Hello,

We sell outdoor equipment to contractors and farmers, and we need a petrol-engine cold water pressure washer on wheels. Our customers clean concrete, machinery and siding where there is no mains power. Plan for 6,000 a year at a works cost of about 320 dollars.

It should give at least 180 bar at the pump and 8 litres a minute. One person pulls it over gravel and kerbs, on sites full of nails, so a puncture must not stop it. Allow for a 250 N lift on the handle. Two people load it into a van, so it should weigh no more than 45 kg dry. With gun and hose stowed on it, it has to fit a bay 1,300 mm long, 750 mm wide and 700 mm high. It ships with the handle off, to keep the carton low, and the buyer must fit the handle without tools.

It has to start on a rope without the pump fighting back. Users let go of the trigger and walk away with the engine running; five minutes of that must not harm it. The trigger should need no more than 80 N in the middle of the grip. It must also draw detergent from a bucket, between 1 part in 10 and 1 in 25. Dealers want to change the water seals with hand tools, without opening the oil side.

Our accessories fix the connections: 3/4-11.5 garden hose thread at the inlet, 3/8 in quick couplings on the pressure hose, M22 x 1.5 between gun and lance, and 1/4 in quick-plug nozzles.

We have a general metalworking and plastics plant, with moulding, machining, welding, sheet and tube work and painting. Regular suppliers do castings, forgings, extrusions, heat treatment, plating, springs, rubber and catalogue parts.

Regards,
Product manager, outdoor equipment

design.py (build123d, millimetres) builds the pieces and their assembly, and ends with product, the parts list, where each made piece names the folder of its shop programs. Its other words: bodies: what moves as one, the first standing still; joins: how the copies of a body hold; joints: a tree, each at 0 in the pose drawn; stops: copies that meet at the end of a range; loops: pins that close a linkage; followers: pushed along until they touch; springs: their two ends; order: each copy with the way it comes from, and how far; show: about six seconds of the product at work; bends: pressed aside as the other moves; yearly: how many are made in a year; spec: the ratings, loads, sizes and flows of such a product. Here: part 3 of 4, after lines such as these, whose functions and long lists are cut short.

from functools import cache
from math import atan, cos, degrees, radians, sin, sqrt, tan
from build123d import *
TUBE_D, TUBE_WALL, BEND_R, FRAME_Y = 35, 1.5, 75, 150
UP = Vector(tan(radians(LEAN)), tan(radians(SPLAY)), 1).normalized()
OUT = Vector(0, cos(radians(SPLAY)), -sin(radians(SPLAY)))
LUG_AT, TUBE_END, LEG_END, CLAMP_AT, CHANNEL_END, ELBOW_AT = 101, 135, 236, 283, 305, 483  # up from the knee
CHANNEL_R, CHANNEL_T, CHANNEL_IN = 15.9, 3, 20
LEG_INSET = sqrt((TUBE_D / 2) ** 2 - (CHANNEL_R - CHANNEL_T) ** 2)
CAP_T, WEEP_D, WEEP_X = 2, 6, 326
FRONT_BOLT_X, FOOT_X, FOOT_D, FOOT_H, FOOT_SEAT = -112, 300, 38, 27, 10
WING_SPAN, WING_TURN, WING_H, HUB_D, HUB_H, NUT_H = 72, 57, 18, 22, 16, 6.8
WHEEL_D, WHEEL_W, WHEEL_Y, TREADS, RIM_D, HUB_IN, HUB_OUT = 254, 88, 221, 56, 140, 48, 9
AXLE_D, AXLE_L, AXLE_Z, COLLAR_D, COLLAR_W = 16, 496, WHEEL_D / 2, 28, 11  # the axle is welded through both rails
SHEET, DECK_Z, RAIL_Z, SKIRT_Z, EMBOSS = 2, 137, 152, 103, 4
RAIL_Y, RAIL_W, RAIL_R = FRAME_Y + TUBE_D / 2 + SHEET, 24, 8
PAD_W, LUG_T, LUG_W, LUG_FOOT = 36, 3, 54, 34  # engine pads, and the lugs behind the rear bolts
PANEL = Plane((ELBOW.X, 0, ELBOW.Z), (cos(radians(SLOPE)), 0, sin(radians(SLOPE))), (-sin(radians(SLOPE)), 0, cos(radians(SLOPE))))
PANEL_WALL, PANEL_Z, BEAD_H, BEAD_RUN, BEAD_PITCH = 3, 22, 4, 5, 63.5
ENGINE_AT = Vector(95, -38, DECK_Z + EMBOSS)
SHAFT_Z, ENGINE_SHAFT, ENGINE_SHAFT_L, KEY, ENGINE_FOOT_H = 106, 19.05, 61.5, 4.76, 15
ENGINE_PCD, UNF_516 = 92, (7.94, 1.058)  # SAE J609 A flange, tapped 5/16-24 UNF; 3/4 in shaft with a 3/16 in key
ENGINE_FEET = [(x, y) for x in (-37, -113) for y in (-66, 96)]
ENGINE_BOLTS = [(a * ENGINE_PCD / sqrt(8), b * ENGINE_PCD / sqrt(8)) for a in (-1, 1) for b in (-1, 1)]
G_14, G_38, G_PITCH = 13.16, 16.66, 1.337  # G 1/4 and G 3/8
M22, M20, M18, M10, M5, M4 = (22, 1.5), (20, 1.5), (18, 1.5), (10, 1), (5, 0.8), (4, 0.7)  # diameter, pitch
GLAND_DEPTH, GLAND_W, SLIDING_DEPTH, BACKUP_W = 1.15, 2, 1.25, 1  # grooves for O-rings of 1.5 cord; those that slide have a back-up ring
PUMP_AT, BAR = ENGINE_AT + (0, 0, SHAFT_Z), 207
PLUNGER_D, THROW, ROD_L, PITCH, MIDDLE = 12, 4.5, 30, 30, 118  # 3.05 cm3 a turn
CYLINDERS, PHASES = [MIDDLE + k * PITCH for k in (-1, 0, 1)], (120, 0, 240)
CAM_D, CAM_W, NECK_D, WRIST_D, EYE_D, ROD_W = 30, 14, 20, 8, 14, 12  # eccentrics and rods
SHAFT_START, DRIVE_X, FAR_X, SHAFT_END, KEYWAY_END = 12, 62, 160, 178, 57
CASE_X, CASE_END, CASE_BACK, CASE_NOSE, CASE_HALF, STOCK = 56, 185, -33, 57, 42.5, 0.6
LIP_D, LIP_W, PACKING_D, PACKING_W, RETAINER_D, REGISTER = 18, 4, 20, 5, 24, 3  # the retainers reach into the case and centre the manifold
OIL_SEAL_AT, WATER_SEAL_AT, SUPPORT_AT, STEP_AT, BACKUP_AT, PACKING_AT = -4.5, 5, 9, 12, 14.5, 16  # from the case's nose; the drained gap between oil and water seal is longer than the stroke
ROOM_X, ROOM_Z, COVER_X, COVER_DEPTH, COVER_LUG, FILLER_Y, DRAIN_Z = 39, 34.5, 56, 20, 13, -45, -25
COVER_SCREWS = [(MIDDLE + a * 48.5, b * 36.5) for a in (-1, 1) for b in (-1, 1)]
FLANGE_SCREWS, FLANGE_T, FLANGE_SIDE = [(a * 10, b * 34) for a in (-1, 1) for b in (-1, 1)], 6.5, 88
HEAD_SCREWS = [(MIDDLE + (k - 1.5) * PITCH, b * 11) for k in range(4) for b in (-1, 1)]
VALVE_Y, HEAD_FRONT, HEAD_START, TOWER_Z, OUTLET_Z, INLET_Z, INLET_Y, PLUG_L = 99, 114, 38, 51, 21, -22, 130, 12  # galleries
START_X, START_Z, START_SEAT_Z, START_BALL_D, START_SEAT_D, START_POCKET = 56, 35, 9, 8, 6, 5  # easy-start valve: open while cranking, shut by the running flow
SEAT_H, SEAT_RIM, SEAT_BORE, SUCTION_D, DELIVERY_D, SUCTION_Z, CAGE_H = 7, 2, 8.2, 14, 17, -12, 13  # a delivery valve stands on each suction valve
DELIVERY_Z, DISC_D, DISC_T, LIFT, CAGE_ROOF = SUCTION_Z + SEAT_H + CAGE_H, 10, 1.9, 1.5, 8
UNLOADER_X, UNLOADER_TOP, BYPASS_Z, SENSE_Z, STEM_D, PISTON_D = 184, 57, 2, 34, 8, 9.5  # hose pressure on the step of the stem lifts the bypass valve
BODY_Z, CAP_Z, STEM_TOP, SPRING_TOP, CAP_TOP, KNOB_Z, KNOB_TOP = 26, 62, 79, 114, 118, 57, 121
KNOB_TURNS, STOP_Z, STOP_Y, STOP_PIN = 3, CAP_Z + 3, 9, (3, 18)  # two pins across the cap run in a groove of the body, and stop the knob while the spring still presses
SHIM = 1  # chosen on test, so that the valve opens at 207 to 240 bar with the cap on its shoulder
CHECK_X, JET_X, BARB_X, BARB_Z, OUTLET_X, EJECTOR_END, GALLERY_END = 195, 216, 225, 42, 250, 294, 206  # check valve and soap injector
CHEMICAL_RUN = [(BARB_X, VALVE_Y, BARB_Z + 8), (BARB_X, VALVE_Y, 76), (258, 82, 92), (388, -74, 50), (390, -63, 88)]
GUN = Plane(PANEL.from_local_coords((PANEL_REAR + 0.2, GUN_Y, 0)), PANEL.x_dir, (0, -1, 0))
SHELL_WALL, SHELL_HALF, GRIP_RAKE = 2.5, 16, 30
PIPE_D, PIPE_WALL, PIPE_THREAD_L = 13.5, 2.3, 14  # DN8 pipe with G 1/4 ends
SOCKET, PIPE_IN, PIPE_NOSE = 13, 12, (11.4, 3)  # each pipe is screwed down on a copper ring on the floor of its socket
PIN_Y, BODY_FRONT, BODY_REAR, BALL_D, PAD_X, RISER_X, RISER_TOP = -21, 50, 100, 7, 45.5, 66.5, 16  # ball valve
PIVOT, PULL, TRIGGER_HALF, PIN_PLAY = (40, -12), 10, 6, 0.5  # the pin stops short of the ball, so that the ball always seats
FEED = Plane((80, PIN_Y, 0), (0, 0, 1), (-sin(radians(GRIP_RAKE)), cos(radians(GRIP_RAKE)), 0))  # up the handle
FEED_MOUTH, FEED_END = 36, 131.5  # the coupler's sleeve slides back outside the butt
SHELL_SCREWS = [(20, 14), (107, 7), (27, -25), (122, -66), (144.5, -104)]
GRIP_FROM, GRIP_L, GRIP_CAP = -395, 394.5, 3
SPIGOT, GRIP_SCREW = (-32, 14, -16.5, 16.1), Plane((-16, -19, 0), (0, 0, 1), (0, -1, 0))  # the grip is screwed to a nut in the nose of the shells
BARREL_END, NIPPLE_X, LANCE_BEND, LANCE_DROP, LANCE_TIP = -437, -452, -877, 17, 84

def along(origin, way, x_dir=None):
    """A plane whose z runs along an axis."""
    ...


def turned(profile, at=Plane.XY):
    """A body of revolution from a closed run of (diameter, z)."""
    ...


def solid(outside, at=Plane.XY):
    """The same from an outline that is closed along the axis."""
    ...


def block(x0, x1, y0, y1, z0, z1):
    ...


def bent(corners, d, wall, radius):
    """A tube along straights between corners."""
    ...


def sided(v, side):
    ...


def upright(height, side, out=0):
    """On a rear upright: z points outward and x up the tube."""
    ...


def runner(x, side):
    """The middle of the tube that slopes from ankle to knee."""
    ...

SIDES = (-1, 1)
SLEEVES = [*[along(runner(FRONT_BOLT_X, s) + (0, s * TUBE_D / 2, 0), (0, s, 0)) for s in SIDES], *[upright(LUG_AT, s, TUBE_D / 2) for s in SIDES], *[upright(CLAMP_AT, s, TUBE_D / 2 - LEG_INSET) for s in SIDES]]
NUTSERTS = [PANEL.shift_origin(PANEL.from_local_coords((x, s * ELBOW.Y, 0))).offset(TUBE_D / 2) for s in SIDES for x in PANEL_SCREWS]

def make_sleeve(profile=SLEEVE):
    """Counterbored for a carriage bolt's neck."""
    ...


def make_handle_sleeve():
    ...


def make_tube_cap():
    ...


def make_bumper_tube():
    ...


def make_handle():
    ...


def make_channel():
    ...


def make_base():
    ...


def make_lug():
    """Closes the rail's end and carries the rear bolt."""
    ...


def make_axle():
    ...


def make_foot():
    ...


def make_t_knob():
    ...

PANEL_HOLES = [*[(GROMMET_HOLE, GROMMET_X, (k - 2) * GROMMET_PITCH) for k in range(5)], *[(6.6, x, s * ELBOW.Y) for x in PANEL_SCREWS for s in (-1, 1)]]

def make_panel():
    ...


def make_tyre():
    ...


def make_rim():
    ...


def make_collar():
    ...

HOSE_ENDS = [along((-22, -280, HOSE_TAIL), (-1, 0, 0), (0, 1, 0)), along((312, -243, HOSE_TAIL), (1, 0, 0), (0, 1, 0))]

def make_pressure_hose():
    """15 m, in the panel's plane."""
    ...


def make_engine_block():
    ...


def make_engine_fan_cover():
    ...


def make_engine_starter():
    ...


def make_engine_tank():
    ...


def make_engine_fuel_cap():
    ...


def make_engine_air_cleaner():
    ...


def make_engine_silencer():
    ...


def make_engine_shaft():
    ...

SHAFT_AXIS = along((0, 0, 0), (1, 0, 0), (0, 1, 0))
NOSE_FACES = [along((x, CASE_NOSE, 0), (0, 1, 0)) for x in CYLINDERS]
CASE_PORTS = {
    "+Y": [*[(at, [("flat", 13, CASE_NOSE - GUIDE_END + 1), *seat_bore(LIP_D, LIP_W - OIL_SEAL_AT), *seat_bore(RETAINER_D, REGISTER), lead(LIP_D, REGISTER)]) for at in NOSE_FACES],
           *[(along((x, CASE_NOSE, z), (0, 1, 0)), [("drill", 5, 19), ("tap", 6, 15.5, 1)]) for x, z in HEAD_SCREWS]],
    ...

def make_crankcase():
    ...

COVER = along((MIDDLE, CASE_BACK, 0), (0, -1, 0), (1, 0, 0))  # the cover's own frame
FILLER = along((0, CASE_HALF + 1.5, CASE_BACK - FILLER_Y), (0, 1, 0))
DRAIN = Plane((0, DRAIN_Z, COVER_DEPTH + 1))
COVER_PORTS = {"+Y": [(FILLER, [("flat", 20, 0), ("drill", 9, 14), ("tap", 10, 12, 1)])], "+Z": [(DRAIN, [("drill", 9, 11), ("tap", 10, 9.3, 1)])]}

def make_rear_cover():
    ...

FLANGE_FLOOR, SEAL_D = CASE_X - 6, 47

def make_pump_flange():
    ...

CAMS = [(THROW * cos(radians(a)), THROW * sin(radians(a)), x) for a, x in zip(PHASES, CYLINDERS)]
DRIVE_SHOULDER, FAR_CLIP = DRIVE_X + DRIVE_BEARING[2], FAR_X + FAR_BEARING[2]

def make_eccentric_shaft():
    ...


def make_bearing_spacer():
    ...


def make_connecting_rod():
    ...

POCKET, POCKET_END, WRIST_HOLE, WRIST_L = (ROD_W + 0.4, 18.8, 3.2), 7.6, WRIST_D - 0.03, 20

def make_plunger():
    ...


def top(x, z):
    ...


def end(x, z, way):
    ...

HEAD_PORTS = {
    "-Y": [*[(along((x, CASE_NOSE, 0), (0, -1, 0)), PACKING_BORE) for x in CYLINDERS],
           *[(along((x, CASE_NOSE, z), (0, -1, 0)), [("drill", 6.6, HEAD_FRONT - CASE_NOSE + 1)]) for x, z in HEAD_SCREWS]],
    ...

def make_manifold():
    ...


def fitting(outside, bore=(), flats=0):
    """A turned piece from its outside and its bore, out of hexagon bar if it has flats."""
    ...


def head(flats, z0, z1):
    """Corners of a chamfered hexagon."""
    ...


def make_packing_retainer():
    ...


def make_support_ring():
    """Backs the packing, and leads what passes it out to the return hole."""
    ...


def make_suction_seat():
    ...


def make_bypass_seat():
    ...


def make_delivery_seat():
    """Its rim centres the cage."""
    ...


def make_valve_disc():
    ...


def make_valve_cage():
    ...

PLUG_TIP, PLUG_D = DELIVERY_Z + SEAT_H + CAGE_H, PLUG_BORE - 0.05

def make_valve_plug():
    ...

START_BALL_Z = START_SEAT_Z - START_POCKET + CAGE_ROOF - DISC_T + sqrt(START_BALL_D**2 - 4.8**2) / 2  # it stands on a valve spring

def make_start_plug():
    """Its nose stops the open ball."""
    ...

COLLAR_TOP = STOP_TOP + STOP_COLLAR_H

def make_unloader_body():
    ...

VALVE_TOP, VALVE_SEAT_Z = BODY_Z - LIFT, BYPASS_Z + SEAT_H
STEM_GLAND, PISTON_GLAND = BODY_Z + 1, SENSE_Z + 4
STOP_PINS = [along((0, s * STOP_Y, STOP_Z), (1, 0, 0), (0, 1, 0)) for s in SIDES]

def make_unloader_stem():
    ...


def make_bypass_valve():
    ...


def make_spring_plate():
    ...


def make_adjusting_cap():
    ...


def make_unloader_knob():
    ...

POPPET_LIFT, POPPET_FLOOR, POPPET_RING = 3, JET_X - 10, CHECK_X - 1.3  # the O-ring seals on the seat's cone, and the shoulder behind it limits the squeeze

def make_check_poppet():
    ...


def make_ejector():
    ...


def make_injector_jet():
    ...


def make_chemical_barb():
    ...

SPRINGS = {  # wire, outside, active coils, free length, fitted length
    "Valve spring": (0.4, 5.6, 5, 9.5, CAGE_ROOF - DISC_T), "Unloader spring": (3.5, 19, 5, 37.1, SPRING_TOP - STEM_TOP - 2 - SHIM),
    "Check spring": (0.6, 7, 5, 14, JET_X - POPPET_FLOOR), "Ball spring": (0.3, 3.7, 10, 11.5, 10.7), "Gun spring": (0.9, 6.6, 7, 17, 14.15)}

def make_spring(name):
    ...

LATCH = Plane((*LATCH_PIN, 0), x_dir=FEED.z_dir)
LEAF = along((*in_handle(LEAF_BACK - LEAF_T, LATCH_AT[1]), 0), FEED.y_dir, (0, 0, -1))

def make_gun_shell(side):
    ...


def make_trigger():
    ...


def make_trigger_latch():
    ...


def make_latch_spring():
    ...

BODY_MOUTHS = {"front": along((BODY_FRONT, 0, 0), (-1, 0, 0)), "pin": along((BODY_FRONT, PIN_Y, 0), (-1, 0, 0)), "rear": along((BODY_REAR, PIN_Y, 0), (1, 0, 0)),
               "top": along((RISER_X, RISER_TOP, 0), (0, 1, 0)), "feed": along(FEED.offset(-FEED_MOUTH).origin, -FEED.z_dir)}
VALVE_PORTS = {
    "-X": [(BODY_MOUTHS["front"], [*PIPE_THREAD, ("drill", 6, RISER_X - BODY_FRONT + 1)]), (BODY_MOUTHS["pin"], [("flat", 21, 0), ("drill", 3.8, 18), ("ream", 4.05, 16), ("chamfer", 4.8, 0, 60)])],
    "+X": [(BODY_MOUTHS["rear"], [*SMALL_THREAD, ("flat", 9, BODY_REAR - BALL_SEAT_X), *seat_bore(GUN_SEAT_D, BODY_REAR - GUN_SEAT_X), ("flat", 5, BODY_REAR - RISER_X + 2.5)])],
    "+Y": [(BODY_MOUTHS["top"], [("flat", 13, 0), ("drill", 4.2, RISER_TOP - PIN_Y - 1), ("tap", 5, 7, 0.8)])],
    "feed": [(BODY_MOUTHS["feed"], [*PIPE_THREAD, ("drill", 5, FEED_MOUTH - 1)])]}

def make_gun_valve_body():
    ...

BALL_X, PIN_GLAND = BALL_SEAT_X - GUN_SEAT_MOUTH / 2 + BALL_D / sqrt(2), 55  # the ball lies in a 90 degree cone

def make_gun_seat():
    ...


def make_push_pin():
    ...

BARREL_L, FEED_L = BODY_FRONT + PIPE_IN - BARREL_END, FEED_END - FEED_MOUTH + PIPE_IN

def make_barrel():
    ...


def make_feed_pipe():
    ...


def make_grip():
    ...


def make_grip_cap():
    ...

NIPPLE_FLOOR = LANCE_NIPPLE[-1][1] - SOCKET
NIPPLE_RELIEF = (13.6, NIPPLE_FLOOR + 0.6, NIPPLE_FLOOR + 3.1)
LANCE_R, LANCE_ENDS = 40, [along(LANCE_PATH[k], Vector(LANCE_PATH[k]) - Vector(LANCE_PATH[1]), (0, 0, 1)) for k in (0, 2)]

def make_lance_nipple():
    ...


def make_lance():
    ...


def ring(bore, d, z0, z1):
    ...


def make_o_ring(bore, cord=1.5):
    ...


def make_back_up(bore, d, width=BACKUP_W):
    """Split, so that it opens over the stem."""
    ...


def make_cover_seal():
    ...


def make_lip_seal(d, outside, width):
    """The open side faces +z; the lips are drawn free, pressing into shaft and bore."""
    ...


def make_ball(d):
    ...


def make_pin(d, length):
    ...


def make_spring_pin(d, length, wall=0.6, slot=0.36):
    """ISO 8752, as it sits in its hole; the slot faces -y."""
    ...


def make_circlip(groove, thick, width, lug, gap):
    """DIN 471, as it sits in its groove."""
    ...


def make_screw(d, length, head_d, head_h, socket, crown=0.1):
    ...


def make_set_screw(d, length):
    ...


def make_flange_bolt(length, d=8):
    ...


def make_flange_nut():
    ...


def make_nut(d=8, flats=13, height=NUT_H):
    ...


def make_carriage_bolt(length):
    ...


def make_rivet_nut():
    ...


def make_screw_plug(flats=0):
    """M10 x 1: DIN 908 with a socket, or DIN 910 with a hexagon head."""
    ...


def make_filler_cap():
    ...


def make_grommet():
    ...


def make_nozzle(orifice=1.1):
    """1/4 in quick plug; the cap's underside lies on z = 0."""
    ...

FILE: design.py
def make_quick_coupler(thread, d, flats, plug):
    """The thread's mouth lies on z = 0."""
    with BuildPart() as coupler:
        add([fitting(head(flats, 0, 17), flats=flats), solid([(plug + 4, 17), (plug + 4, 21), (d, 21), (d, 25), (d - 2, 25), (d - 2, 32), (d, 32), (d, 37), (plug + 5, 37), (plug + 5, 39)])])
        add(solid([(thread, 0), (thread, SOCKET), (8, SOCKET), (8, 19), (plug, 19), (plug, 39)]), mode=Mode.SUBTRACT)
    return coupler.part

def make_quick_nipple():
    with BuildPart() as nipple:
        add([fitting(head(22, 0, 20), flats=22), solid([(14.7, 20), (14.7, 28), (12, 29.5), (12, 32), (14.7, 33.5), (14.7, 40), (12, 44)])])
        add(solid([(G_38, 0), (G_38, SOCKET), (8.5, SOCKET), (8.5, 44)]), mode=Mode.SUBTRACT)
    return nipple.part


def make_hand_coupling():
    """Swivel nut M22 x 1.5 round a 14 mm spigot; the pipe thread's mouth lies on z = 0."""
    return turned([(G_14, 0), (22, 0), (22, 18), (34, 18), (36, 20), (36, 40), (34, 41), (22, 41), (22, 27), (13.9, 27), (13.9, 36), (8, 36), (8, SOCKET), (G_14, SOCKET)])


def make_inlet_swivel():
    """G 3/8 to 3/4-11.5 garden hose thread."""
    with BuildPart() as swivel:
        add([solid([(G_38, -10), (G_38, 0), (21, 0), (21, 10)]), fitting(head(32, 10, 28), flats=32)])
        add(solid([(10, -10), (10, 14), (27, 14), (27, 28)]), mode=Mode.SUBTRACT)
    return swivel.part


def make_inlet_screen():
    with BuildPart() as screen:
        add(turned([(0, 16), (15, 16), (15, 14), (27.2, 14), (27.2, 17), (0, 17)]))
        with GridLocations(3.5, 3.5, 3, 3):
            Box(3, 3, 40, mode=Mode.SUBTRACT)
    return screen.part


def make_thermal_valve():
    with BuildPart() as valve:
        add([solid([(G_14, -9), (G_14, 0), (15, 0), (15, 28), (8, 30), (8, 36)]), fitting(head(17, 0, 9), flats=17)])
    return valve.part


def make_chemical_hose():
    return bent(CHEMICAL_RUN, 9.5, 1.6, 14)  # 914 long as bought; its slack is left out


def make_strainer():
    ribs = [(d, 2 + 2.5 * k + z) for k in range(14) for d, z in ((20, 0), (20, 1.5), (18, 1.5), (18, 2.5))]
    return fitting([(5.6, -12), (7.2, -7), (6.5, -7), (6.5, 0), (18, 0), *ribs, (20, 37), (20, 39)], [(4, -12), (4, 0), (14, 3), (14, 36)])


# ---- Where things stand
ENGINE, PUMP, BOARD, PISTOL = Location(ENGINE_AT), Location(PUMP_AT), PANEL.location, GUN.location
ON_SHAFT = PUMP * SHAFT_AXIS.location
WRISTS = [y + sqrt(ROD_L**2 - z**2) for y, z, _ in CAMS]
CAGES = [top(x, z + SEAT_H) for z in (SUCTION_Z, DELIVERY_Z) for x in CYLINDERS]
TOWERS, UNLOADER, OUTLET, INJECTOR = [PUMP * top(x, 0).location for x in CYLINDERS], PUMP * top(UNLOADER_X, 0).location, PUMP * end(0, OUTLET_Z, 1).location, PUMP * top(BARB_X, 0).location
INLET = PUMP * along((MIDDLE, INLET_Y, INLET_Z), (0, 1, 0)).location
GLANDS = [PUMP * at.location for at in NOSE_FACES]
WHEELS = [along((0, s * WHEEL_Y, AXLE_Z), (0, s, 0), (1, 0, 0)).location for s in SIDES]
WINGS = [upright(CLAMP_AT, s, -LEG_INSET - TUBE_D / 2).location * Rot(180, 0, 0) * Rot(0, 0, s * WING_TURN) for s in SIDES]
FRONT_BOLTS = [along(runner(FRONT_BOLT_X, s), (0, s, 0), (1, 0, 0)).location for s in SIDES]
GROMMETS = [BOARD * Pos(x, y, PANEL_Z) for _, x, y in reversed(PANEL_HOLES[:5])]
REAR_COVER, PIN_AXIS, BARREL_AXIS = PUMP * COVER.location, PISTOL * Plane.YZ.shift_origin((0, PIN_Y, 0)).location, PISTOL * Plane.YZ.location
NOZZLE_END = PISTOL * LANCE_ENDS[1].location
CHEMICAL_END = along(CHEMICAL_RUN[-1], Vector(CHEMICAL_RUN[-1]) - Vector(CHEMICAL_RUN[-2]))
CHEMICAL_BALL_Z, FLIP, EASY_START = BARB_Z - 0.05, Rot(180, 0, 0), PUMP * top(START_X, 0).location
PLUGS = [PUMP * end(HEAD_START, OUTLET_Z, -1).location, PUMP * end(GALLERY_END, INLET_Z, 1).location, PISTOL * BODY_MOUTHS["rear"].location]


def z(height):
    return Pos(0, 0, height)


PIPE_TIPS = [PISTOL * FEED.location * z(PIPE_IN - FEED_MOUTH), PISTOL * FEED.location * z(-FEED_END) * FLIP, BARREL_AXIS * z(BARREL_END + BARREL_L), BARREL_AXIS * z(BARREL_END) * FLIP, PISTOL * LANCE_ENDS[0].location, NOZZLE_END]


if __name__ == "__main__":
    tyre, rim, cage, disc, nut = make_tyre(), make_rim(), make_valve_cage(), make_valve_disc(), make_flange_nut()
    assembly = Compound(children=[
        Location() * make_base(),  # Base-1
        Location((0, 0, AXLE_Z), (90, 0, 0)) * make_axle(),  # Axle-1

        *[along(upright(LUG_AT, s, -TUBE_D / 2).origin, sided(OUT, s), (1, 0, 0)).location * make_lug() for s in SIDES],  # Lug
        Location() * make_bumper_tube(),  # Bumper tube-1
        *[upright(CLAMP_AT, s).location * make_channel() for s in SIDES],  # Channel
        *[at.location * make_sleeve() for at in SLEEVES[:4]],  # Sleeve
        *[at.location * make_handle_sleeve() for at in SLEEVES[4:]],  # Handle sleeve
        *[along(upright(TUBE_END - CAP_T, s).origin, sided(UP, s), sided(OUT, s)).location * make_tube_cap() for s in SIDES],  # Tube cap
        *[Pos(FOOT_X, s * FRAME_Y) * make_foot() for s in SIDES],  # Foot
        *[Pos(FOOT_X, s * FRAME_Y, FOOT_SEAT) * FLIP * make_screw(6.3, 19, 12, 4.6, 4, 0.4) for s in SIDES],  # Foot screw
        *[at * z(RAIL_Y - FRAME_Y) * make_carriage_bolt(50) for at in FRONT_BOLTS],  # Front bolt
        *[upright(LUG_AT, s, TUBE_D / 2).location * make_flange_bolt(50) for s in SIDES],  # Rear bolt
        *[at * z(-TUBE_D / 2) * FLIP * nut for at in FRONT_BOLTS],  # Flange nut
        *[upright(LUG_AT, s, -TUBE_D / 2 - LUG_T).location * FLIP * nut for s in SIDES],  # Flange nut
        *[ENGINE * Pos(x, y, -SHEET) * FLIP * nut for x, y in ENGINE_FEET],  # Flange nut
        *[at * tyre for at in WHEELS],  # Tyre
        *[at * rim for at in WHEELS],  # Rim
        *[at * z(RAIL_Y - WHEEL_Y) * ring(17, 30, 0, 3) for at in WHEELS],  # Wheel washer
        *[at * z(HUB_OUT + 0.3) * make_collar() for at in WHEELS],  # Wheel collar
        *[at * along((AXLE_D / 2 + 6, 0, HUB_OUT + 0.3 + COLLAR_W / 2), (1, 0, 0)).location * make_set_screw(6, 6) for at in WHEELS],  # Collar screw
        Location() * make_handle(),  # Handle-1
        *[upright(CLAMP_AT, s, CHANNEL_R).location * make_carriage_bolt(60) for s in SIDES],  # Handle bolt
        *[at * make_t_knob() for at in WINGS],  # T-knob
        *[at * make_nut() for at in WINGS],  # Knob nut
        *[at.location * make_rivet_nut() for at in NUTSERTS],  # Rivet nut
        BOARD * make_panel(),  # Panel-1
        *[at.offset(PANEL_Z - TUBE_D / 2).location * make_screw(6, 20, 10.5, 3.3, 4, 0.8) for at in NUTSERTS],  # Panel screw
        *[at * make_grommet() for at in GROMMETS],  # Grommet
        GROMMETS[0] * z(2) * make_nozzle(),  # Jet nozzle-1
        GROMMETS[1] * z(2) * make_nozzle(),  # Narrow nozzle-1
        GROMMETS[2] * z(2) * make_nozzle(),  # Wide nozzle-1
        GROMMETS[3] * z(2) * make_nozzle(3.8),  # Soap nozzle-1
        BOARD * make_pressure_hose(),  # Pressure hose-1
        BOARD * HOSE_ENDS[0].location * make_quick_coupler(G_38, 28, 24, 14.8),  # Hose coupler-1
        *[at * make_quick_nipple() for at in (BOARD * HOSE_ENDS[1].location, OUTLET * z(EJECTOR_END - PIPE_IN))],  # Quick nipple
        ENGINE * make_engine_block(),  # Engine block-1
        ENGINE * make_engine_fan_cover(),  # Engine fan cover-1
        ENGINE * make_engine_starter(),  # Engine starter-1
        ENGINE * make_engine_tank(),  # Engine tank-1
        ENGINE * make_engine_fuel_cap(),  # Engine fuel cap-1
        ENGINE * make_engine_air_cleaner(),  # Engine air cleaner-1
        ENGINE * make_engine_silencer(),  # Engine silencer-1
        ENGINE * make_engine_shaft(),  # Engine shaft-1
        *[ENGINE * Pos(x, y, ENGINE_FOOT_H) * make_flange_bolt(30) for x, y in ENGINE_FEET],  # Engine bolt
        PUMP * Pos(17, 0, ENGINE_SHAFT / 2 - 0.3) * block(0, 40, -KEY / 2, KEY / 2, -KEY / 2, KEY / 2),  # Key-1
        ON_SHAFT * make_pump_flange(),  # Pump flange-1
        *[ON_SHAFT * Pos(*p, FLANGE_T) * make_flange_bolt(19, UNF_516[0]) for p in ENGINE_BOLTS],  # Pump bolt
        *[ON_SHAFT * Pos(*p, FLANGE_FLOOR) * FLIP * make_screw(6, 16, 10, 6, 5) for p in FLANGE_SCREWS],  # Flange screw
        ON_SHAFT * z(CASE_X + 3) * make_o_ring(52),  # Flange O-ring-1
        ON_SHAFT * z(FLANGE_FLOOR + 1) * make_lip_seal(30, SEAL_D, 7),  # Shaft seal-1
        PUMP * make_crankcase(),  # Crankcase-1
        ON_SHAFT * make_eccentric_shaft(),  # Eccentric shaft-1
        ON_SHAFT * z(DRIVE_X) * ring(30, 40, 0, 13),  # Drive bearing inner-1
        ON_SHAFT * z(DRIVE_X) * ring(40.1, 55, 0, 13),  # Drive bearing outer-1
        ON_SHAFT * make_bearing_spacer(),  # Bearing spacer-1
        ON_SHAFT * z(FAR_X) * ring(20, 28.6, 0, 14),  # Far bearing inner-1
        ON_SHAFT * z(FAR_X) * ring(28.7, 47, 0, 14),  # Far bearing outer-1
        ON_SHAFT * z(DRIVE_X - 1.5) * make_circlip(28.6, 1.5, 3.5, 5, 4.2),  # Drive circlip-1
        ON_SHAFT * z(FAR_CLIP) * make_circlip(19, 1.2, 2.6, 4, 3.6),  # Far circlip-1
        ON_SHAFT * z(CASE_END - 7) * turned([(43, 0), (47, 0), (47.3, 1.5), (47.3, 5.5), (47, 7), (0, 7), (0, 5), (43, 5)]),  # Side cover-1
        *[ON_SHAFT * Pos(y, h, x) * Rot(0, 0, -degrees(atan(h / (w - y)))) * make_connecting_rod() for (y, h, x), w in zip(CAMS, WRISTS)],  # Connecting rod
        *[PUMP * along((x, w, 0), (0, 1, 0), (1, 0, 0)).location * make_plunger() for x, w in zip(CYLINDERS, WRISTS)],  # Plunger
        *[ON_SHAFT * Pos(w, 0, x - WRIST_L / 2) * make_pin(WRIST_D, WRIST_L) for x, w in zip(CYLINDERS, WRISTS)],  # Wrist pin
        REAR_COVER * make_rear_cover(),  # Rear cover-1
        REAR_COVER * z(0.7) * make_cover_seal(),  # Cover O-ring-1
        *[REAR_COVER * Pos(x - MIDDLE, h, COVER_LUG) * make_screw(5, 20, 8.5, 5, 4) for x, h in COVER_SCREWS],  # Cover screw
        REAR_COVER * FILLER.location * make_filler_cap(),  # Filler cap-1
        REAR_COVER * DRAIN.location * z(1) * make_screw_plug(14),  # Drain plug-1
        *[at * ring(10.2, 13.5, 0, 1) for at in (*PLUGS, REAR_COVER * DRAIN.location, INJECTOR * z(BARB_Z), EASY_START * z(START_Z), OUTLET * z(EJECTOR_END))],  # Sealing ring
        *[at * z(1) * make_screw_plug() for at in PLUGS],  # Screw plug
        PUMP * make_manifold(),  # Manifold-1
        *[PUMP * along((x, HEAD_FRONT, h), (0, 1, 0)).location * make_screw(6, 70, 10, 6, 5) for x, h in HEAD_SCREWS],  # Manifold screw
        *[at * way * make_lip_seal(PLUNGER_D, LIP_D, LIP_W) for way in (z(OIL_SEAL_AT) * FLIP, z(WATER_SEAL_AT)) for at in GLANDS],  # Plunger seal
        *[at * make_packing_retainer() for at in GLANDS],  # Packing retainer
        *[at * z(3) * make_o_ring(21.5) for at in GLANDS],  # Retainer O-ring
        *[at * make_support_ring() for at in GLANDS],  # Support ring
        *[at * ring(PLUNGER_D + 0.04, PACKING_D - 0.04, BACKUP_AT, PACKING_AT) for at in GLANDS],  # Packing back-up
        *[at * z(PACKING_AT) * make_lip_seal(PLUNGER_D, PACKING_D, PACKING_W) for at in GLANDS],  # Pressure seal
        *[at * z(SUCTION_Z) * make_suction_seat() for at in TOWERS],  # Suction seat
        UNLOADER * z(BYPASS_Z) * make_bypass_seat(),  # Bypass seat-1
        *[at * z(DELIVERY_Z) * make_delivery_seat() for at in TOWERS],  # Delivery seat
        *[at * make_o_ring(11.5) for at in (*[t * z(SUCTION_Z + 3.5) for t in TOWERS], UNLOADER * z(BYPASS_Z + 3.5), OUTLET * z(JET_X + 3))],  # Small O-ring
        *[at * make_o_ring(13) for at in (UNLOADER * z(BODY_Z + 2.5), OUTLET * z(BARB_X + 4))],  # Middle O-ring
        *[at * z(DELIVERY_Z + 3.5) * make_o_ring(14.5) for at in TOWERS],  # Seat O-ring
        *[at * make_o_ring(15.5) for at in (*[t * z(PLUG_TIP + 3) for t in TOWERS], UNLOADER * z(SENSE_Z + 3.5))],  # Large O-ring
        *[PUMP * at.location * disc for at in CAGES],  # Valve disc
        *[at * make_spring("Valve spring") for at in (*[PUMP * c.location * z(DISC_T) for c in CAGES], EASY_START * z(START_SEAT_Z - START_POCKET))],  # Valve spring
        EASY_START * z(START_BALL_Z) * make_ball(START_BALL_D),  # Start ball-1
        EASY_START * make_start_plug(),  # Start plug-1
        *[PUMP * at.location * Rot(0, 0, 45) * cage for at in CAGES],  # Valve cage
        *[at * make_valve_plug() for at in TOWERS],  # Valve plug
        UNLOADER * make_unloader_body(),  # Unloader body-1
        UNLOADER * make_unloader_stem(),  # Unloader stem-1
        UNLOADER * z(STEM_GLAND) * make_back_up(5.5, STEM_D - 0.04),  # Stem back-up-1
        UNLOADER * z(STEM_GLAND + BACKUP_W + 1) * make_o_ring(5.5),  # Stem O-ring-1
        UNLOADER * z(PISTON_GLAND + 1) * make_o_ring(7),  # Piston O-ring-1
        UNLOADER * z(PISTON_GLAND + GLAND_W) * make_back_up(7, PISTON_D - 0.04),  # Piston back-up-1
        UNLOADER * make_bypass_valve(),  # Bypass valve-1
        UNLOADER * make_spring_plate(),  # Spring plate-1
        UNLOADER * z(STEM_TOP + 2) * ring(12, 18, 0, SHIM),  # Shim-1
        UNLOADER * z(STEM_TOP + 2 + SHIM) * make_spring("Unloader spring"),  # Unloader spring-1
        UNLOADER * make_adjusting_cap(),  # Adjusting cap-1
        *[UNLOADER * at.location * make_spring_pin(*STOP_PIN) for at in STOP_PINS],  # Stop pin
        UNLOADER * make_unloader_knob(),  # Unloader knob-1
        UNLOADER * z(KNOB_TOP - 0.6) * make_screw(4, 8, 7.6, 2.2, 2.5, 0.8),  # Knob screw-1
        OUTLET * make_check_poppet(),  # Check poppet-1
        OUTLET * z(POPPET_RING) * make_o_ring(5.5),  # Check O-ring-1
        OUTLET * z(POPPET_FLOOR) * make_spring("Check spring"),  # Check spring-1
        OUTLET * make_ejector(),  # Ejector-1
        OUTLET * make_injector_jet(),  # Injector jet-1
        INJECTOR * make_chemical_barb(),  # Chemical barb-1
        INJECTOR * z(BARB_Z + 1.25) * make_o_ring(3),  # Ball O-ring-1
        INJECTOR * z(CHEMICAL_BALL_Z) * make_ball(4),  # Chemical ball-1
        INJECTOR * z(BARB_Z - 12) * make_spring("Ball spring"),  # Ball spring-1
        PUMP * make_chemical_hose(),  # Chemical hose-1
        PUMP * CHEMICAL_END.location * make_strainer(),  # Strainer-1
        INLET * make_inlet_swivel(),  # Inlet swivel-1
        INLET * make_inlet_screen(),  # Inlet screen-1
        PUMP * end(HEAD_START, INLET_Z, -1).location * make_thermal_valve(),  # Thermal valve-1
        PISTOL * make_gun_shell(1),  # Left gun shell-1
        PISTOL * make_gun_shell(-1),  # Right gun shell-1
        *[PISTOL * Pos(*p, -3) * FLIP * make_screw(2.9, 13, 5.5, 2.3, 1.5, 0.4) for p in SHELL_SCREWS],  # Shell screw
        PISTOL * make_trigger(),  # Trigger-1
        PISTOL * Pos(*PIVOT, -12) * make_pin(4, 24),  # Trigger pin-1
        PISTOL * LATCH.location * make_trigger_latch(),  # Trigger latch-1
        PISTOL * LATCH.location * z(-12) * make_pin(3, 24),  # Latch pin-1
        PISTOL * LEAF.location * make_latch_spring(),  # Latch spring-1
        PISTOL * make_gun_valve_body(),  # Gun valve body-1
        PISTOL * BODY_MOUTHS["top"].location * ring(5.2, 9, 0, 1),  # Riser ring-1
        PISTOL * BODY_MOUTHS["top"].location * z(1) * make_screw(5, 6, 9.5, 2.75, 3, 0.8),  # Riser plug-1
        PIN_AXIS * make_push_pin(),  # Push pin-1
        PIN_AXIS * z(PIN_GLAND + 0.7) * make_o_ring(2.3, 1),  # Pin O-ring-1
        PIN_AXIS * z(PIN_GLAND - 0.8) * make_back_up(2.4, 4, 0.8),  # Pin back-up-1
        PIN_AXIS * make_gun_seat(),  # Gun seat-1
        *[at * ring(8.2, 11.5, 0, SOCKET - PIPE_IN) for at in PIPE_TIPS],  # Pipe ring

        PIN_AXIS * z(BALL_X) * make_ball(BALL_D),  # Gun ball-1
        PIN_AXIS * z(BODY_REAR - 7 - SPRINGS["Gun spring"][4]) * make_spring("Gun spring"),  # Gun spring-1
        PISTOL * FEED.location * z(-FEED_END) * make_feed_pipe(),  # Feed pipe-1
        PISTOL * FEED.location * z(PIPE_IN - FEED_END) * FLIP * Rot(0, 0, 30) * make_quick_coupler(G_14, 28, 19, 14.8),  # Gun coupler-1
        BARREL_AXIS * z(BARREL_END) * make_barrel(),  # Barrel-1
        BARREL_AXIS * z(GRIP_FROM) * make_grip(),  # Grip-1
        BARREL_AXIS * z(GRIP_FROM) * make_grip_cap(),  # Grip cap-1
        PISTOL * GRIP_SCREW.location * z(-2 * SHELL_WALL - 0.1) * FLIP * make_nut(5, 8, 4.7),  # Grip nut-1
        PISTOL * GRIP_SCREW.location * make_screw(5, 10, 9.5, 2.75, 3, 0.8),  # Grip screw-1
        BARREL_AXIS * z(BARREL_END + PIPE_IN) * FLIP * make_hand_coupling(),  # Hand coupling-1
        BARREL_AXIS * z(NIPPLE_X) * FLIP * make_lance_nipple(),  # Lance nipple-1
        PISTOL * make_lance(),  # Lance-1
        NOZZLE_END * z(-PIPE_IN) * make_quick_coupler(G_14, 24, 19, 11.9),  # Nozzle coupler-1
    ])


def made(name, material, finish, *threads, **more):
    return {name: {"folder": name.lower().replace(" ", "_").replace("-", "_"), "material": material, "finish": finish, **({"threads": list(threads)} if threads else {}), **more}}


def bought(name, what, material, finish, grams, *threads, **more):
    return {name: {"bought": what, "material": material, "finish": finish, "grams": grams, **({"threads": list(threads)} if threads else {}), **more}}


def thread(male, d, pitch, z0, z1, at=Plane.XY):
    return {"male": male, "d": d, "pitch": pitch, "from": list(at.offset(z0).origin), "to": list(at.offset(z1).origin)}


def tapped(ports):
    return [thread(False, cut[1], cut[3], 0, -cut[2], at) for side in ports.values() for at, steps in side for cut in steps if cut[0] == "tap"]


def copies(name, *numbers):
    return [f"{name}-{k}" for k in numbers or (1,)]


def spot(place, height=0):
    return list((place * z(height)).position)


def axis(place, sign=1):
    return list(Plane(place).z_dir * sign)


def put(names, way=None, travel=40, **more):
    return {"put": [n if n[-1].isdigit() or n[0] == "@" else n + "-1" for n in ([names] if isinstance(names, str) else names)], **({"from": list(way), "travel": travel} if way else {}), **more}


def group(name, steps, way=None, travel=40, **more):
    return [{"group": name, "steps": steps}, put("@" + name, way, travel, **more)]


def ringed(name, rings, way, travel, side=None):
    """A piece takes its rings, from the same way or another side, and then goes in."""
    return group(name.lower(), [put(name), put(rings, side or way, 30)], way, travel)


def slide(name, place, travel, **more):
    return {"name": name, "type": "slide", "on": "frame", "moves": name, "at": spot(place), "axis": axis(place), "range": travel, **more}


def hinge(name, place, on="frame", **more):
    return {"name": name, "type": "hinge", "on": on, "moves": name, "at": spot(place), "axis": axis(place), **more}


def coil(copy, place, start, bodies):
    return {"copy": copy, "from": [bodies[0], spot(place, start)], "to": [bodies[1], spot(place, start + SPRINGS[copy[:-2]][4])]}


BRASS, STAINLESS, HARD, SPRING_WIRE, POWDER, NYLON = "brass C360", "stainless steel 303", "stainless steel 420", "stainless steel 304", "black paint", "PA6-GF30"
MOTOR, WHEEL = "four-stroke petrol engine, 200 class, 4.3 kW, 3/4 in keyed shaft", "flat-free wheel 4.10/3.50-4, 254 x 88, bore 16, 135 kg"
ENGINE_PARTS = [f"Engine {n}-1" for n in ("block", "fan cover", "starter", "tank", "fuel cap", "air cleaner", "silencer", "shaft")]
NOZZLES = {"Jet nozzle": ("0", "red"), "Narrow nozzle": ("25", "green"), "Wide nozzle": ("40", "white"), "Soap nozzle": ("65", "black")}
O_RINGS = {"Flange": "52x1.5", "Retainer": "21.5x1.5", "Small": "11.5x1.5", "Middle": "13x1.5", "Seat": "14.5x1.5", "Large": "15.5x1.5", "Stem": "5.5x1.5", "Piston": "7x1.5",
           "Check": "5.5x1.5", "Ball": "3x1.5", "Pin": "2.3x1"}
HARD_RINGS = {name: {"material": "rubber NBR, 90 Shore A"} for name in ("Small", "Middle", "Seat", "Large", "Check")}  # they hold the full pressure with no back-up ring
CATALOGUE = {"Foot screw": "TAPPING 6.3x19", "Wheel washer": "ISO7089 M16", "Collar screw": "ISO4026 M6x6", "Knob nut": "ISO4032 M8", "Panel screw": "ISO7380 M6x20",
             "Flange screw": "ISO4762 M6x16", "Cover screw": "ISO4762 M5x20", "Manifold screw": "ISO4762 M6x70", "Shell screw": "TAPPING 2.9x13", "Knob screw": "ISO7380 M4x8",
             "Far bearing inner": "BEARING 6204", "Far bearing outer": "BEARING 6204"}
PIECES = [
    made("Base", "steel DC01", POWDER), made("Axle", "mild steel S235", POWDER), made("Lug", "mild steel S235", POWDER),
    made("Bumper tube", "mild steel S235", POWDER), *[made(name, "mild steel S235", POWDER) for name in ("Channel", "Tube cap", "Handle", "Sleeve", "Handle sleeve")],
    made("Foot", "rubber NR", "black rubber"), made("T-knob", NYLON, "black plastic"), made("Panel", "PP-GF30", "dark grey plastic"),
    made("Pump flange", "aluminium A380", "aluminium"), made("Crankcase", "aluminium A380", "aluminium", *tapped(CASE_PORTS)), made("Rear cover", "aluminium A380", "aluminium", *tapped(COVER_PORTS)),
    made("Eccentric shaft", "alloy steel 42CrMo4", "steel"), made("Connecting rod", "aluminium A380", "aluminium"), made("Plunger", HARD, "stainless steel"),
    made("Bearing spacer", "free-cutting steel 11SMnPb30", "steel"), made("Support ring", BRASS, "brass"), made("Start plug", BRASS, "brass", thread(True, *M10, START_Z - 7, START_Z - 1)),
    made("Bypass seat", HARD, "stainless steel"), made("Gun seat", HARD, "stainless steel"), made("Latch spring", "stainless spring steel 301", "stainless steel", flexible=True),
    made("Manifold", "brass CW617N", "brass", *tapped(HEAD_PORTS)), made("Packing retainer", BRASS, "brass"),
    made("Suction seat", STAINLESS, "stainless steel"), made("Delivery seat", STAINLESS, "stainless steel"), made("Valve disc", "stainless steel 304", "stainless steel"),
    made("Valve cage", "acetal (POM)", "white plastic"), made("Valve plug", BRASS, "brass", thread(True, *M20, TOWER_Z - PLUG_L, TOWER_Z - 3)),
    made("Unloader body", BRASS, "brass", thread(True, *M20, UNLOADER_TOP - PLUG_L, UNLOADER_TOP - 3), thread(True, *M22, COLLAR_TOP, STEM_TOP - 2)),
    made("Unloader stem", STAINLESS, "stainless steel", thread(True, *M5, VALVE_TOP - 8, VALVE_TOP - 2)),
    made("Bypass valve", HARD, "stainless steel", thread(False, *M5, VALVE_TOP - 9.5, VALVE_TOP)), made("Spring plate", BRASS, "brass"),
    made("Adjusting cap", BRASS, "brass", thread(False, *M22, CAP_Z, CAP_Z + 17), thread(False, *M4, SPRING_TOP, CAP_TOP)),
    made("Unloader knob", "PA6", "black plastic"), made("Check poppet", BRASS, "brass"),
    made("Ejector", BRASS, "brass", thread(True, *M18, OUTLET_X - 13, OUTLET_X - 3), thread(True, G_38, G_PITCH, EJECTOR_END - 12, EJECTOR_END)),
    made("Injector jet", STAINLESS, "stainless steel"), made("Chemical barb", BRASS, "brass", thread(True, *M10, BARB_Z - 8, BARB_Z - 1)),
    *[made(name, "spring steel" if name == "Unloader spring" else SPRING_WIRE, "steel") for name in SPRINGS],
    *[made(name, NYLON, "black plastic") for name in ("Left gun shell", "Right gun shell", "Trigger", "Trigger latch")], made("Grip", "PP", "black plastic"), made("Grip cap", "PP", "black plastic"),
    made("Gun valve body", "brass CW617N", "brass", *tapped(VALVE_PORTS)), made("Push pin", HARD, "stainless steel"),
    *[made(name, "stainless steel 304", "stainless steel", thread(True, G_14, G_PITCH, PIPE_NOSE[1], PIPE_THREAD_L), thread(True, G_14, G_PITCH, n - PIPE_THREAD_L, n - PIPE_NOSE[1])) for name, n in (("Barrel", BARREL_L), ("Feed pipe", FEED_L))],
    made("Lance", "stainless steel 304", "stainless steel", *[thread(True, G_14, G_PITCH, -PIPE_THREAD_L, 0, at) for at in LANCE_ENDS]),
    made("Lance nipple", BRASS, "brass", thread(True, *M22, 0, 12), thread(False, G_14, G_PITCH, NIPPLE_RELIEF[2], NIPPLE_FLOOR + SOCKET)),
    *[{name: {"bought": code}} for name, code in CATALOGUE.items()], *[{f"{name} O-ring": {"bought": f"ORING {size}", **HARD_RINGS.get(name, {})}} for name, size in O_RINGS.items()],
    *[{name: {"bought": code, "material": "stainless steel A2", "finish": "stainless steel"}} for name, code in (
        ("Riser plug", "ISO7380 M5x6"), ("Grip screw", "ISO7380 M5x10"), ("Grip nut", "ISO4032 M5"), ("Trigger pin", "ISO2338 4x24"), ("Latch pin", "ISO2338 3x24"))],
    bought("Riser ring", "copper sealing ring 5 x 9 x 1", "copper", "copper", 0.4), bought("Pipe ring", "flat sealing ring DIN 7603 8 x 11.5 x 1, copper", "copper", "copper", 0.5),
    bought("Stop pin", "slotted spring pin ISO 8752 3 x 18, heavy duty, stainless", "stainless spring steel", "stainless steel", 0.6, flexible=True),
    bought("Packing back-up", "back-up ring 12 x 20 x 1.5, PTFE", "PTFE", "white plastic", 0.7),
    *[bought(f"{name} back-up", f"split back-up ring {size}, PTFE", "PTFE", "white plastic", grams, flexible=True) for name, size, grams in (("Stem", "5.5 x 8 x 1", 0.06), ("Piston", "7 x 9.5 x 1", 0.07), ("Pin", "2.4 x 4 x 0.8", 0.014))],
    bought("Engine block", MOTOR, "cast aluminium", "aluminium", 9000, *[thread(False, *UNF_516, -18, 0, Plane.YZ.shift_origin((0, y, SHAFT_Z + h))) for y, h in ENGINE_BOLTS]),
    bought("Engine fan cover", MOTOR, "pressed steel", "#c0281e paint", 2800), bought("Engine starter", MOTOR, "pressed steel", POWDER, 600),
    bought("Engine tank", MOTOR, "steel", "white paint", 1100), bought("Engine fuel cap", MOTOR, "PA6", "black plastic", 80), bought("Engine air cleaner", MOTOR, "PP", "black plastic", 400),
    bought("Engine silencer", MOTOR, "pressed steel", POWDER, 900), bought("Engine shaft", MOTOR, "forged steel", "steel", 250),
    bought("Tyre", WHEEL, "polyurethane foam", "black rubber", 1100), bought("Rim", WHEEL, "steel", "light grey paint", 700),
    bought("Wheel collar", "shaft collar 16 x 28 x 11, DIN 705, M6", "steel", "zinc steel", 34, thread(False, 6, 1, AXLE_D / 2, COLLAR_D / 2, along((0, 0, COLLAR_W / 2), (1, 0, 0)))),
    *[bought(name, f"carriage bolt M8 x {n}, DIN 603, class 8.8, zinc plated", "steel, class 8.8", "zinc steel", n * 0.45, thread(True, 8, 1.25, -n, 22 - n)) for name, n in (("Front bolt", 50), ("Handle bolt", 60))],
    *[bought(name, f"hex flange bolt M8 x {n}, class 8.8, zinc plated, DIN 6921", "steel, class 8.8", "zinc steel", 9 + n * 0.4, thread(True, 8, 1.25, -n, min(22 - n, 0))) for name, n in (("Rear bolt", 50), ("Engine bolt", 30))],
    bought("Pump bolt", "hex flange bolt 5/16-24 UNF x 3/4 in, grade 5, zinc plated", "steel, class 8.8", "zinc steel", 16, thread(True, *UNF_516, -19, 0)),
    bought("Flange nut", "serrated flange nut M8, class 8, zinc plated, DIN 6923", "steel, class 8", "zinc steel", 8, thread(False, 8, 1.25, 0, 8)),
    bought("Rivet nut", "blind rivet nut M6, flat head, sheet 0.5-3, steel", "zinc steel", "zinc steel", 4, thread(False, 6, 1, -14, -7.5)),
    bought("Grommet", "rubber grommet for a 16 mm hole, bore 11.2, 3 mm panel", "rubber", "black rubber", 2),
    *[bought(name, f"pressure washer nozzle, 1/4 in quick plug, {fan} degrees", "stainless steel", f"{colour} plastic", 14) for name, (fan, colour) in NOZZLES.items()],
    bought("Pressure hose", "pressure hose 3/8 in x 15 m, 275 bar, R 3/8 taper ends", "steel-braided hose", "black rubber", 3800, *[thread(True, G_38, G_PITCH, 0, 11, at) for at in HOSE_ENDS]),
    *[bought(name, f"quick coupler {size}, 275 bar", "brass", "brass", grams, thread(False, d, pitch, 0, SOCKET)) for name, size, d, pitch, grams in (
        ("Hose coupler", "3/8 in, G 3/8", G_38, G_PITCH, 100), ("Gun coupler", "3/8 in, G 1/4", G_14, G_PITCH, 100), ("Nozzle coupler", "1/4 in, G 1/4", G_14, G_PITCH, 65))],
    bought("Quick nipple", "quick nipple 3/8 in, G 3/8, 275 bar", "stainless steel", "stainless steel", 55, thread(False, G_38, G_PITCH, 0, SOCKET)),
    bought("Hand coupling", "hand coupling M22 x 1.5 with O-ring spigot, G 1/4, 275 bar", "brass", "black plastic", 90, thread(False, G_14, G_PITCH, 0, SOCKET), thread(False, *M22, 27, 41)),
    bought("Key", "square key 3/16 in x 40", "steel C45", "steel", 6), bought("Wrist pin", "hardened dowel pin 8 m6 x 20, steel, ISO 8734", "hardened steel", "steel", 8),
    *[bought(f"Drive bearing {n}", "ball bearing 6006, 30 x 55 x 13", "bearing steel", "steel", grams) for n, grams in (("inner", 35), ("outer", 80))],
    bought("Drive circlip", "shaft circlip DIN 471 30 x 1.5, groove 28.6 x 1.6", "spring steel", "blackened steel", 3),
    bought("Far circlip", "shaft circlip DIN 471 20 x 1.2, groove 19 x 1.3", "spring steel", "blackened steel", 1.3), bought("Shim", "shim ring 12 x 18 x 1, steel, DIN 988", "steel", "steel", 1.1),
    bought("Shaft seal", "radial lip seal 30 x 47 x 7, nbr", "rubber NBR", "black rubber", 16), bought("Side cover", "end cover seal 47 x 7, nbr", "rubber NBR", "black rubber", 15),
    bought("Plunger seal", "lip seal 12 x 18 x 4, nbr", "rubber NBR", "black rubber", 0.6), bought("Pressure seal", "plunger packing 12 x 20 x 5, fabric nbr u-cup, 275 bar", "rubber NBR", "black rubber", 1),
    bought("Cover O-ring", "O-ring 98 x 2, nbr", "rubber NBR", "black rubber", 1.2),
    bought("Filler cap", "vented oil filler cap M10 x 1, with gasket and dipstick", "PA6", "#c0281e plastic", 6, thread(True, *M10, -8, 0)),
    bought("Drain plug", "screw plug M10 x 1, hexagon head 14", "brass", "brass", 14, thread(True, *M10, -8, -1.5)),
    bought("Screw plug", "screw plug DIN 908 M10 x 1, brass", "brass", "brass", 7, thread(True, *M10, -8, -1.5)), bought("Sealing ring", "copper sealing ring 10 x 13.5 x 1", "copper", "copper", 0.5),
    bought("Chemical ball", "stainless ball 4 mm", "stainless steel", "stainless steel", 0.3), bought("Gun ball", "stainless ball 7 mm", "stainless steel", "stainless steel", 1.4),
    bought("Start ball", "stainless ball 8 mm", "stainless steel", "stainless steel", 2.1),
    bought("Chemical hose", "braided PVC hose 1/4 in, 3 ft", "soft PVC", "light grey plastic", 50, flexible=True), bought("Strainer", "chemical strainer, 1/4 in barb", "PP", "black plastic", 6),
    bought("Inlet swivel", "garden hose swivel 3/4-11.5 to G 3/8", "brass", "brass", 80, thread(True, G_38, G_PITCH, -10, 0)),
    bought("Inlet screen", "filter washer, 50 mesh, for 3/4 in garden hose", "rubber NBR", "black rubber", 2),
    bought("Thermal valve", "thermal relief valve G 1/4, 63 C", "brass", "brass", 50, thread(True, G_14, G_PITCH, -9, 0))]

THREE, FOUR, X, Y, Z = (1, 2, 3), (1, 2, 3, 4), Vector(1, 0, 0), Vector(0, 1, 0), Vector(0, 0, 1)
REARWARD, SQUARE, DOWN_HANDLE = PANEL.x_dir, PANEL.z_dir, axis(PISTOL * FEED.location, -1)
DISCS = [f"{n} valve {k}" for n in ("suction", "delivery") for k in THREE]
SEALED = [("Barrel-1", "Gun valve body-1"), ("Feed pipe-1", "Gun valve body-1"), ("Gun coupler-1", "Feed pipe-1"), ("Hand coupling-1", "Barrel-1"), ("Lance-1", "Lance nipple-1"), ("Nozzle coupler-1", "Lance-1"),
          ("Hose coupler-1", "Pressure hose-1"), ("Quick nipple-1", "Pressure hose-1"), ("Quick nipple-2", "Ejector-1"), ("Inlet swivel-1", "Manifold-1"), ("Thermal valve-1", "Manifold-1"), ("Bypass valve-1", "Unloader stem-1")]


def valve_steps(first):
    return [put(copies(name, *range(first, first + 3)), Z, 70) for name in ("Valve disc", "Valve spring", "Valve cage")]


def sleeves(name, places):
    return [put(f"{name}-{k + 1}", at.z_dir, 45) for k, at in enumerate(places)]


MANIFOLD_STEPS = [
    put("Manifold"), *[put(copies(name, *THREE), -Y) for name in ("Pressure seal", "Packing back-up", "Support ring")],
    *[step for k in THREE for step in ringed(f"Packing retainer-{k}", [f"Retainer O-ring-{k}", f"Plunger seal-{k + 3}"], -Y, 20, Y)],
    *[step for k in THREE for step in ringed(f"Suction seat-{k}", f"Small O-ring-{k}", Z, 70)], *ringed("Bypass seat", "Small O-ring-4", Z, 70), *valve_steps(1),
    *[step for k in THREE for step in ringed(f"Delivery seat-{k}", f"Seat O-ring-{k}", Z, 50)], *valve_steps(4),
    *[step for k in THREE for step in ringed(f"Valve plug-{k}", f"Large O-ring-{k}", Z, 30)],
    *group("unloader", [put("Unloader body"), put(["Large O-ring-4", "Middle O-ring"], -Z, 20),
                        *group("stem", [put("Unloader stem"), *[put(n, -Z, 30) for n in ("Piston back-up", "Piston O-ring", "Stem O-ring", "Stem back-up")]], Z, 65), put("Bypass valve", -Z, 15)], Z, 55),
    put("Spring plate", Z), put("Shim", Z), put("Unloader spring", Z), put("Adjusting cap", Z, 60), put(copies("Stop pin", 1, 2), X, 25), put("Unloader knob", Z, 65), put("Knob screw", Z),
    *ringed("Check poppet", "Check O-ring", X, 60, -X), put("Check spring", X, 50),
    *group("ejector", [put("Ejector"), put("Injector jet", -X, 10), put(["Small O-ring-5", "Middle O-ring-2"], -X, 20), put("Sealing ring-7", X), put("Quick nipple-2", X, 15)], X),
    put("Ball spring", Z), put("Chemical ball", Z), put("Sealing ring-5", Z), *ringed("Chemical barb", "Ball O-ring", Z, 20, -Z),
    put("Valve spring-7", Z), put("Start ball", Z), put("Sealing ring-6", Z), put("Start plug", Z, 25),
    put("Sealing ring-1", -X), put("Screw plug-1", -X), put("Sealing ring-2", X), put("Screw plug-2", X), put("Thermal valve", -X)]
PUMP_STEPS = [
    put("Crankcase"), put(copies("Plunger seal", *THREE), Y),
    *[step for k in THREE for step in group(f"plunger {k}", [put(f"Plunger-{k}"), put(f"Connecting rod-{k}", -Y, 20), put(f"Wrist pin-{k}", X, 20)], -Y, 125)],
    put("Eccentric shaft", -X, 125),  # threaded through the eyes, with a third of a turn at each neck
    put(["Drive bearing inner", "Drive bearing outer"], -X, 70), put("Drive circlip", -X, 55), put("Bearing spacer", X), put(["Far bearing inner", "Far bearing outer"], X), put("Far circlip", X), put("Side cover", X),
    *group("flange", [put("Pump flange"), put(["Flange O-ring", "Shaft seal"], X, 15)], -X, 55), put(copies("Flange screw", *FOUR), -X, 70),
    *group("cover", [put("Rear cover"), put("Cover O-ring", Y), put("Sealing ring-4", -Y), put("Drain plug", -Y), put("Filler cap", Z, 60)], -Y), put(copies("Cover screw", *FOUR), -Y),
    *group("manifold", MANIFOLD_STEPS, Y), put(copies("Manifold screw", *range(1, 9)), Y, 70), put("Inlet swivel", Y), put("Inlet screen", Y)]
GUN_STEPS = [
    put("Gun valve body"), put("Riser ring", SQUARE), put("Riser plug", SQUARE), *group("pin", [put("Push pin"), put("Pin O-ring", -REARWARD, 15), put("Pin back-up", -REARWARD, 15)], -REARWARD, 25),
    put("Gun seat", REARWARD), put("Gun ball", REARWARD), put("Gun spring", REARWARD),
    put("Sealing ring-3", REARWARD), put("Screw plug-3", REARWARD),
    put("Pipe ring-1", DOWN_HANDLE), put("Feed pipe", DOWN_HANDLE, 15), put("Pipe ring-2", DOWN_HANDLE), put("Gun coupler", DOWN_HANDLE), put("Pipe ring-3", -REARWARD), put("Barrel", -REARWARD, 15),
    put("Left gun shell", -Y, 30), put(["Trigger pin", "Latch pin"], Y, 15), put(["Trigger", "Trigger latch"], Y, 35), put(["Latch spring", "Grip nut"], Y, 25),
    put("Right gun shell", Y), put(copies("Shell screw", 1, 2, 3, 4, 5), Y), *group("grip", [put("Grip"), put("Grip cap", -REARWARD)], -REARWARD, 440), put("Grip screw", -SQUARE),
    put("Pipe ring-4", -REARWARD), put("Hand coupling", -REARWARD), put("Lance nipple", -REARWARD), put("Pipe ring-5", -REARWARD), put("Lance", -REARWARD),
    put("Pipe ring-6", axis(NOZZLE_END)), put("Nozzle coupler", axis(NOZZLE_END))]

ORDER = [
    put("Base"), put("Axle", Y, 430), put(copies("Lug", 1, 2), X),
    *group("bumper", [put("Bumper tube"), *sleeves("Sleeve", SLEEVES[:4]), *[put(f"{name}-{k}", sided(UP, s), 30) for name in ("Tube cap", "Channel") for k, s in zip((1, 2), SIDES)]], -Z, 340),
    *[step for k, s in zip((1, 2), SIDES) for step in (
        put(f"Front bolt-{k}", Y * s, 55), put(f"Flange nut-{k}", path=[[0, -13.2 * s, 0], [-60, 0, 0]]), put(f"Rear bolt-{k}", sided(OUT, s), 55), put(f"Flange nut-{k + 2}", -sided(OUT, s), 15),
        put(f"Foot-{k}", -Z), put(f"Foot screw-{k}", -Z), put(f"Wheel washer-{k}", Y * s, 85), put([f"Tyre-{k}", f"Rim-{k}"], Y * s, 85), put(f"Wheel collar-{k}", Y * s), put(f"Collar screw-{k}", X, 10))],
    *group("engine", [put(ENGINE_PARTS), put(copies("Engine bolt", 1, 3), path=[[0, 0, 31], [0, -60, 0]]), put(copies("Engine bolt", 2, 4), path=[[0, 0, 31], [0, 60, 0]])], Z, 220),
    put(copies("Flange nut", 5, 6, 7, 8), -Z, 20), put("Key", Z, 8), *group("pump", PUMP_STEPS, X, 65),
    *[put(f"Pump bolt-{k}", path=[[28, 0, 0], [0, 0.7 * y, 0], [0, 0, 260]]) for k, (y, _) in zip(FOUR, ENGINE_BOLTS)],
    put("Chemical hose", Z), put("Strainer", CHEMICAL_END.z_dir),
    *group("handle", [put("Handle"), *sleeves("Handle sleeve", SLEEVES[4:]), put(copies("Rivet nut", *FOUR), SQUARE)], Z, 100),
    *[step for k, s in zip((1, 2), SIDES) for step in (put(f"Handle bolt-{k}", sided(OUT, s), 65), *group(f"knob {k}", [put(f"Knob nut-{k}"), put(f"T-knob-{k}", -sided(OUT, s), 20)], -sided(OUT, s), 20))],
    put("Panel", SQUARE, 80), put(copies("Panel screw", *FOUR), SQUARE), put(copies("Grommet", 1, 2, 3, 4, 5), SQUARE), put(list(NOZZLES), SQUARE),
    *group("hose", [put("Pressure hose"), put("Hose coupler", -REARWARD), put("Quick nipple-1", REARWARD)], path=[list(SQUARE * 45), [0, -130, 0]]),
    *group("gun", GUN_STEPS, Y, 100, turn={"at": spot(BOARD * Pos(115, 0)), "axis": [0, 1, 0], "angle": 38})]
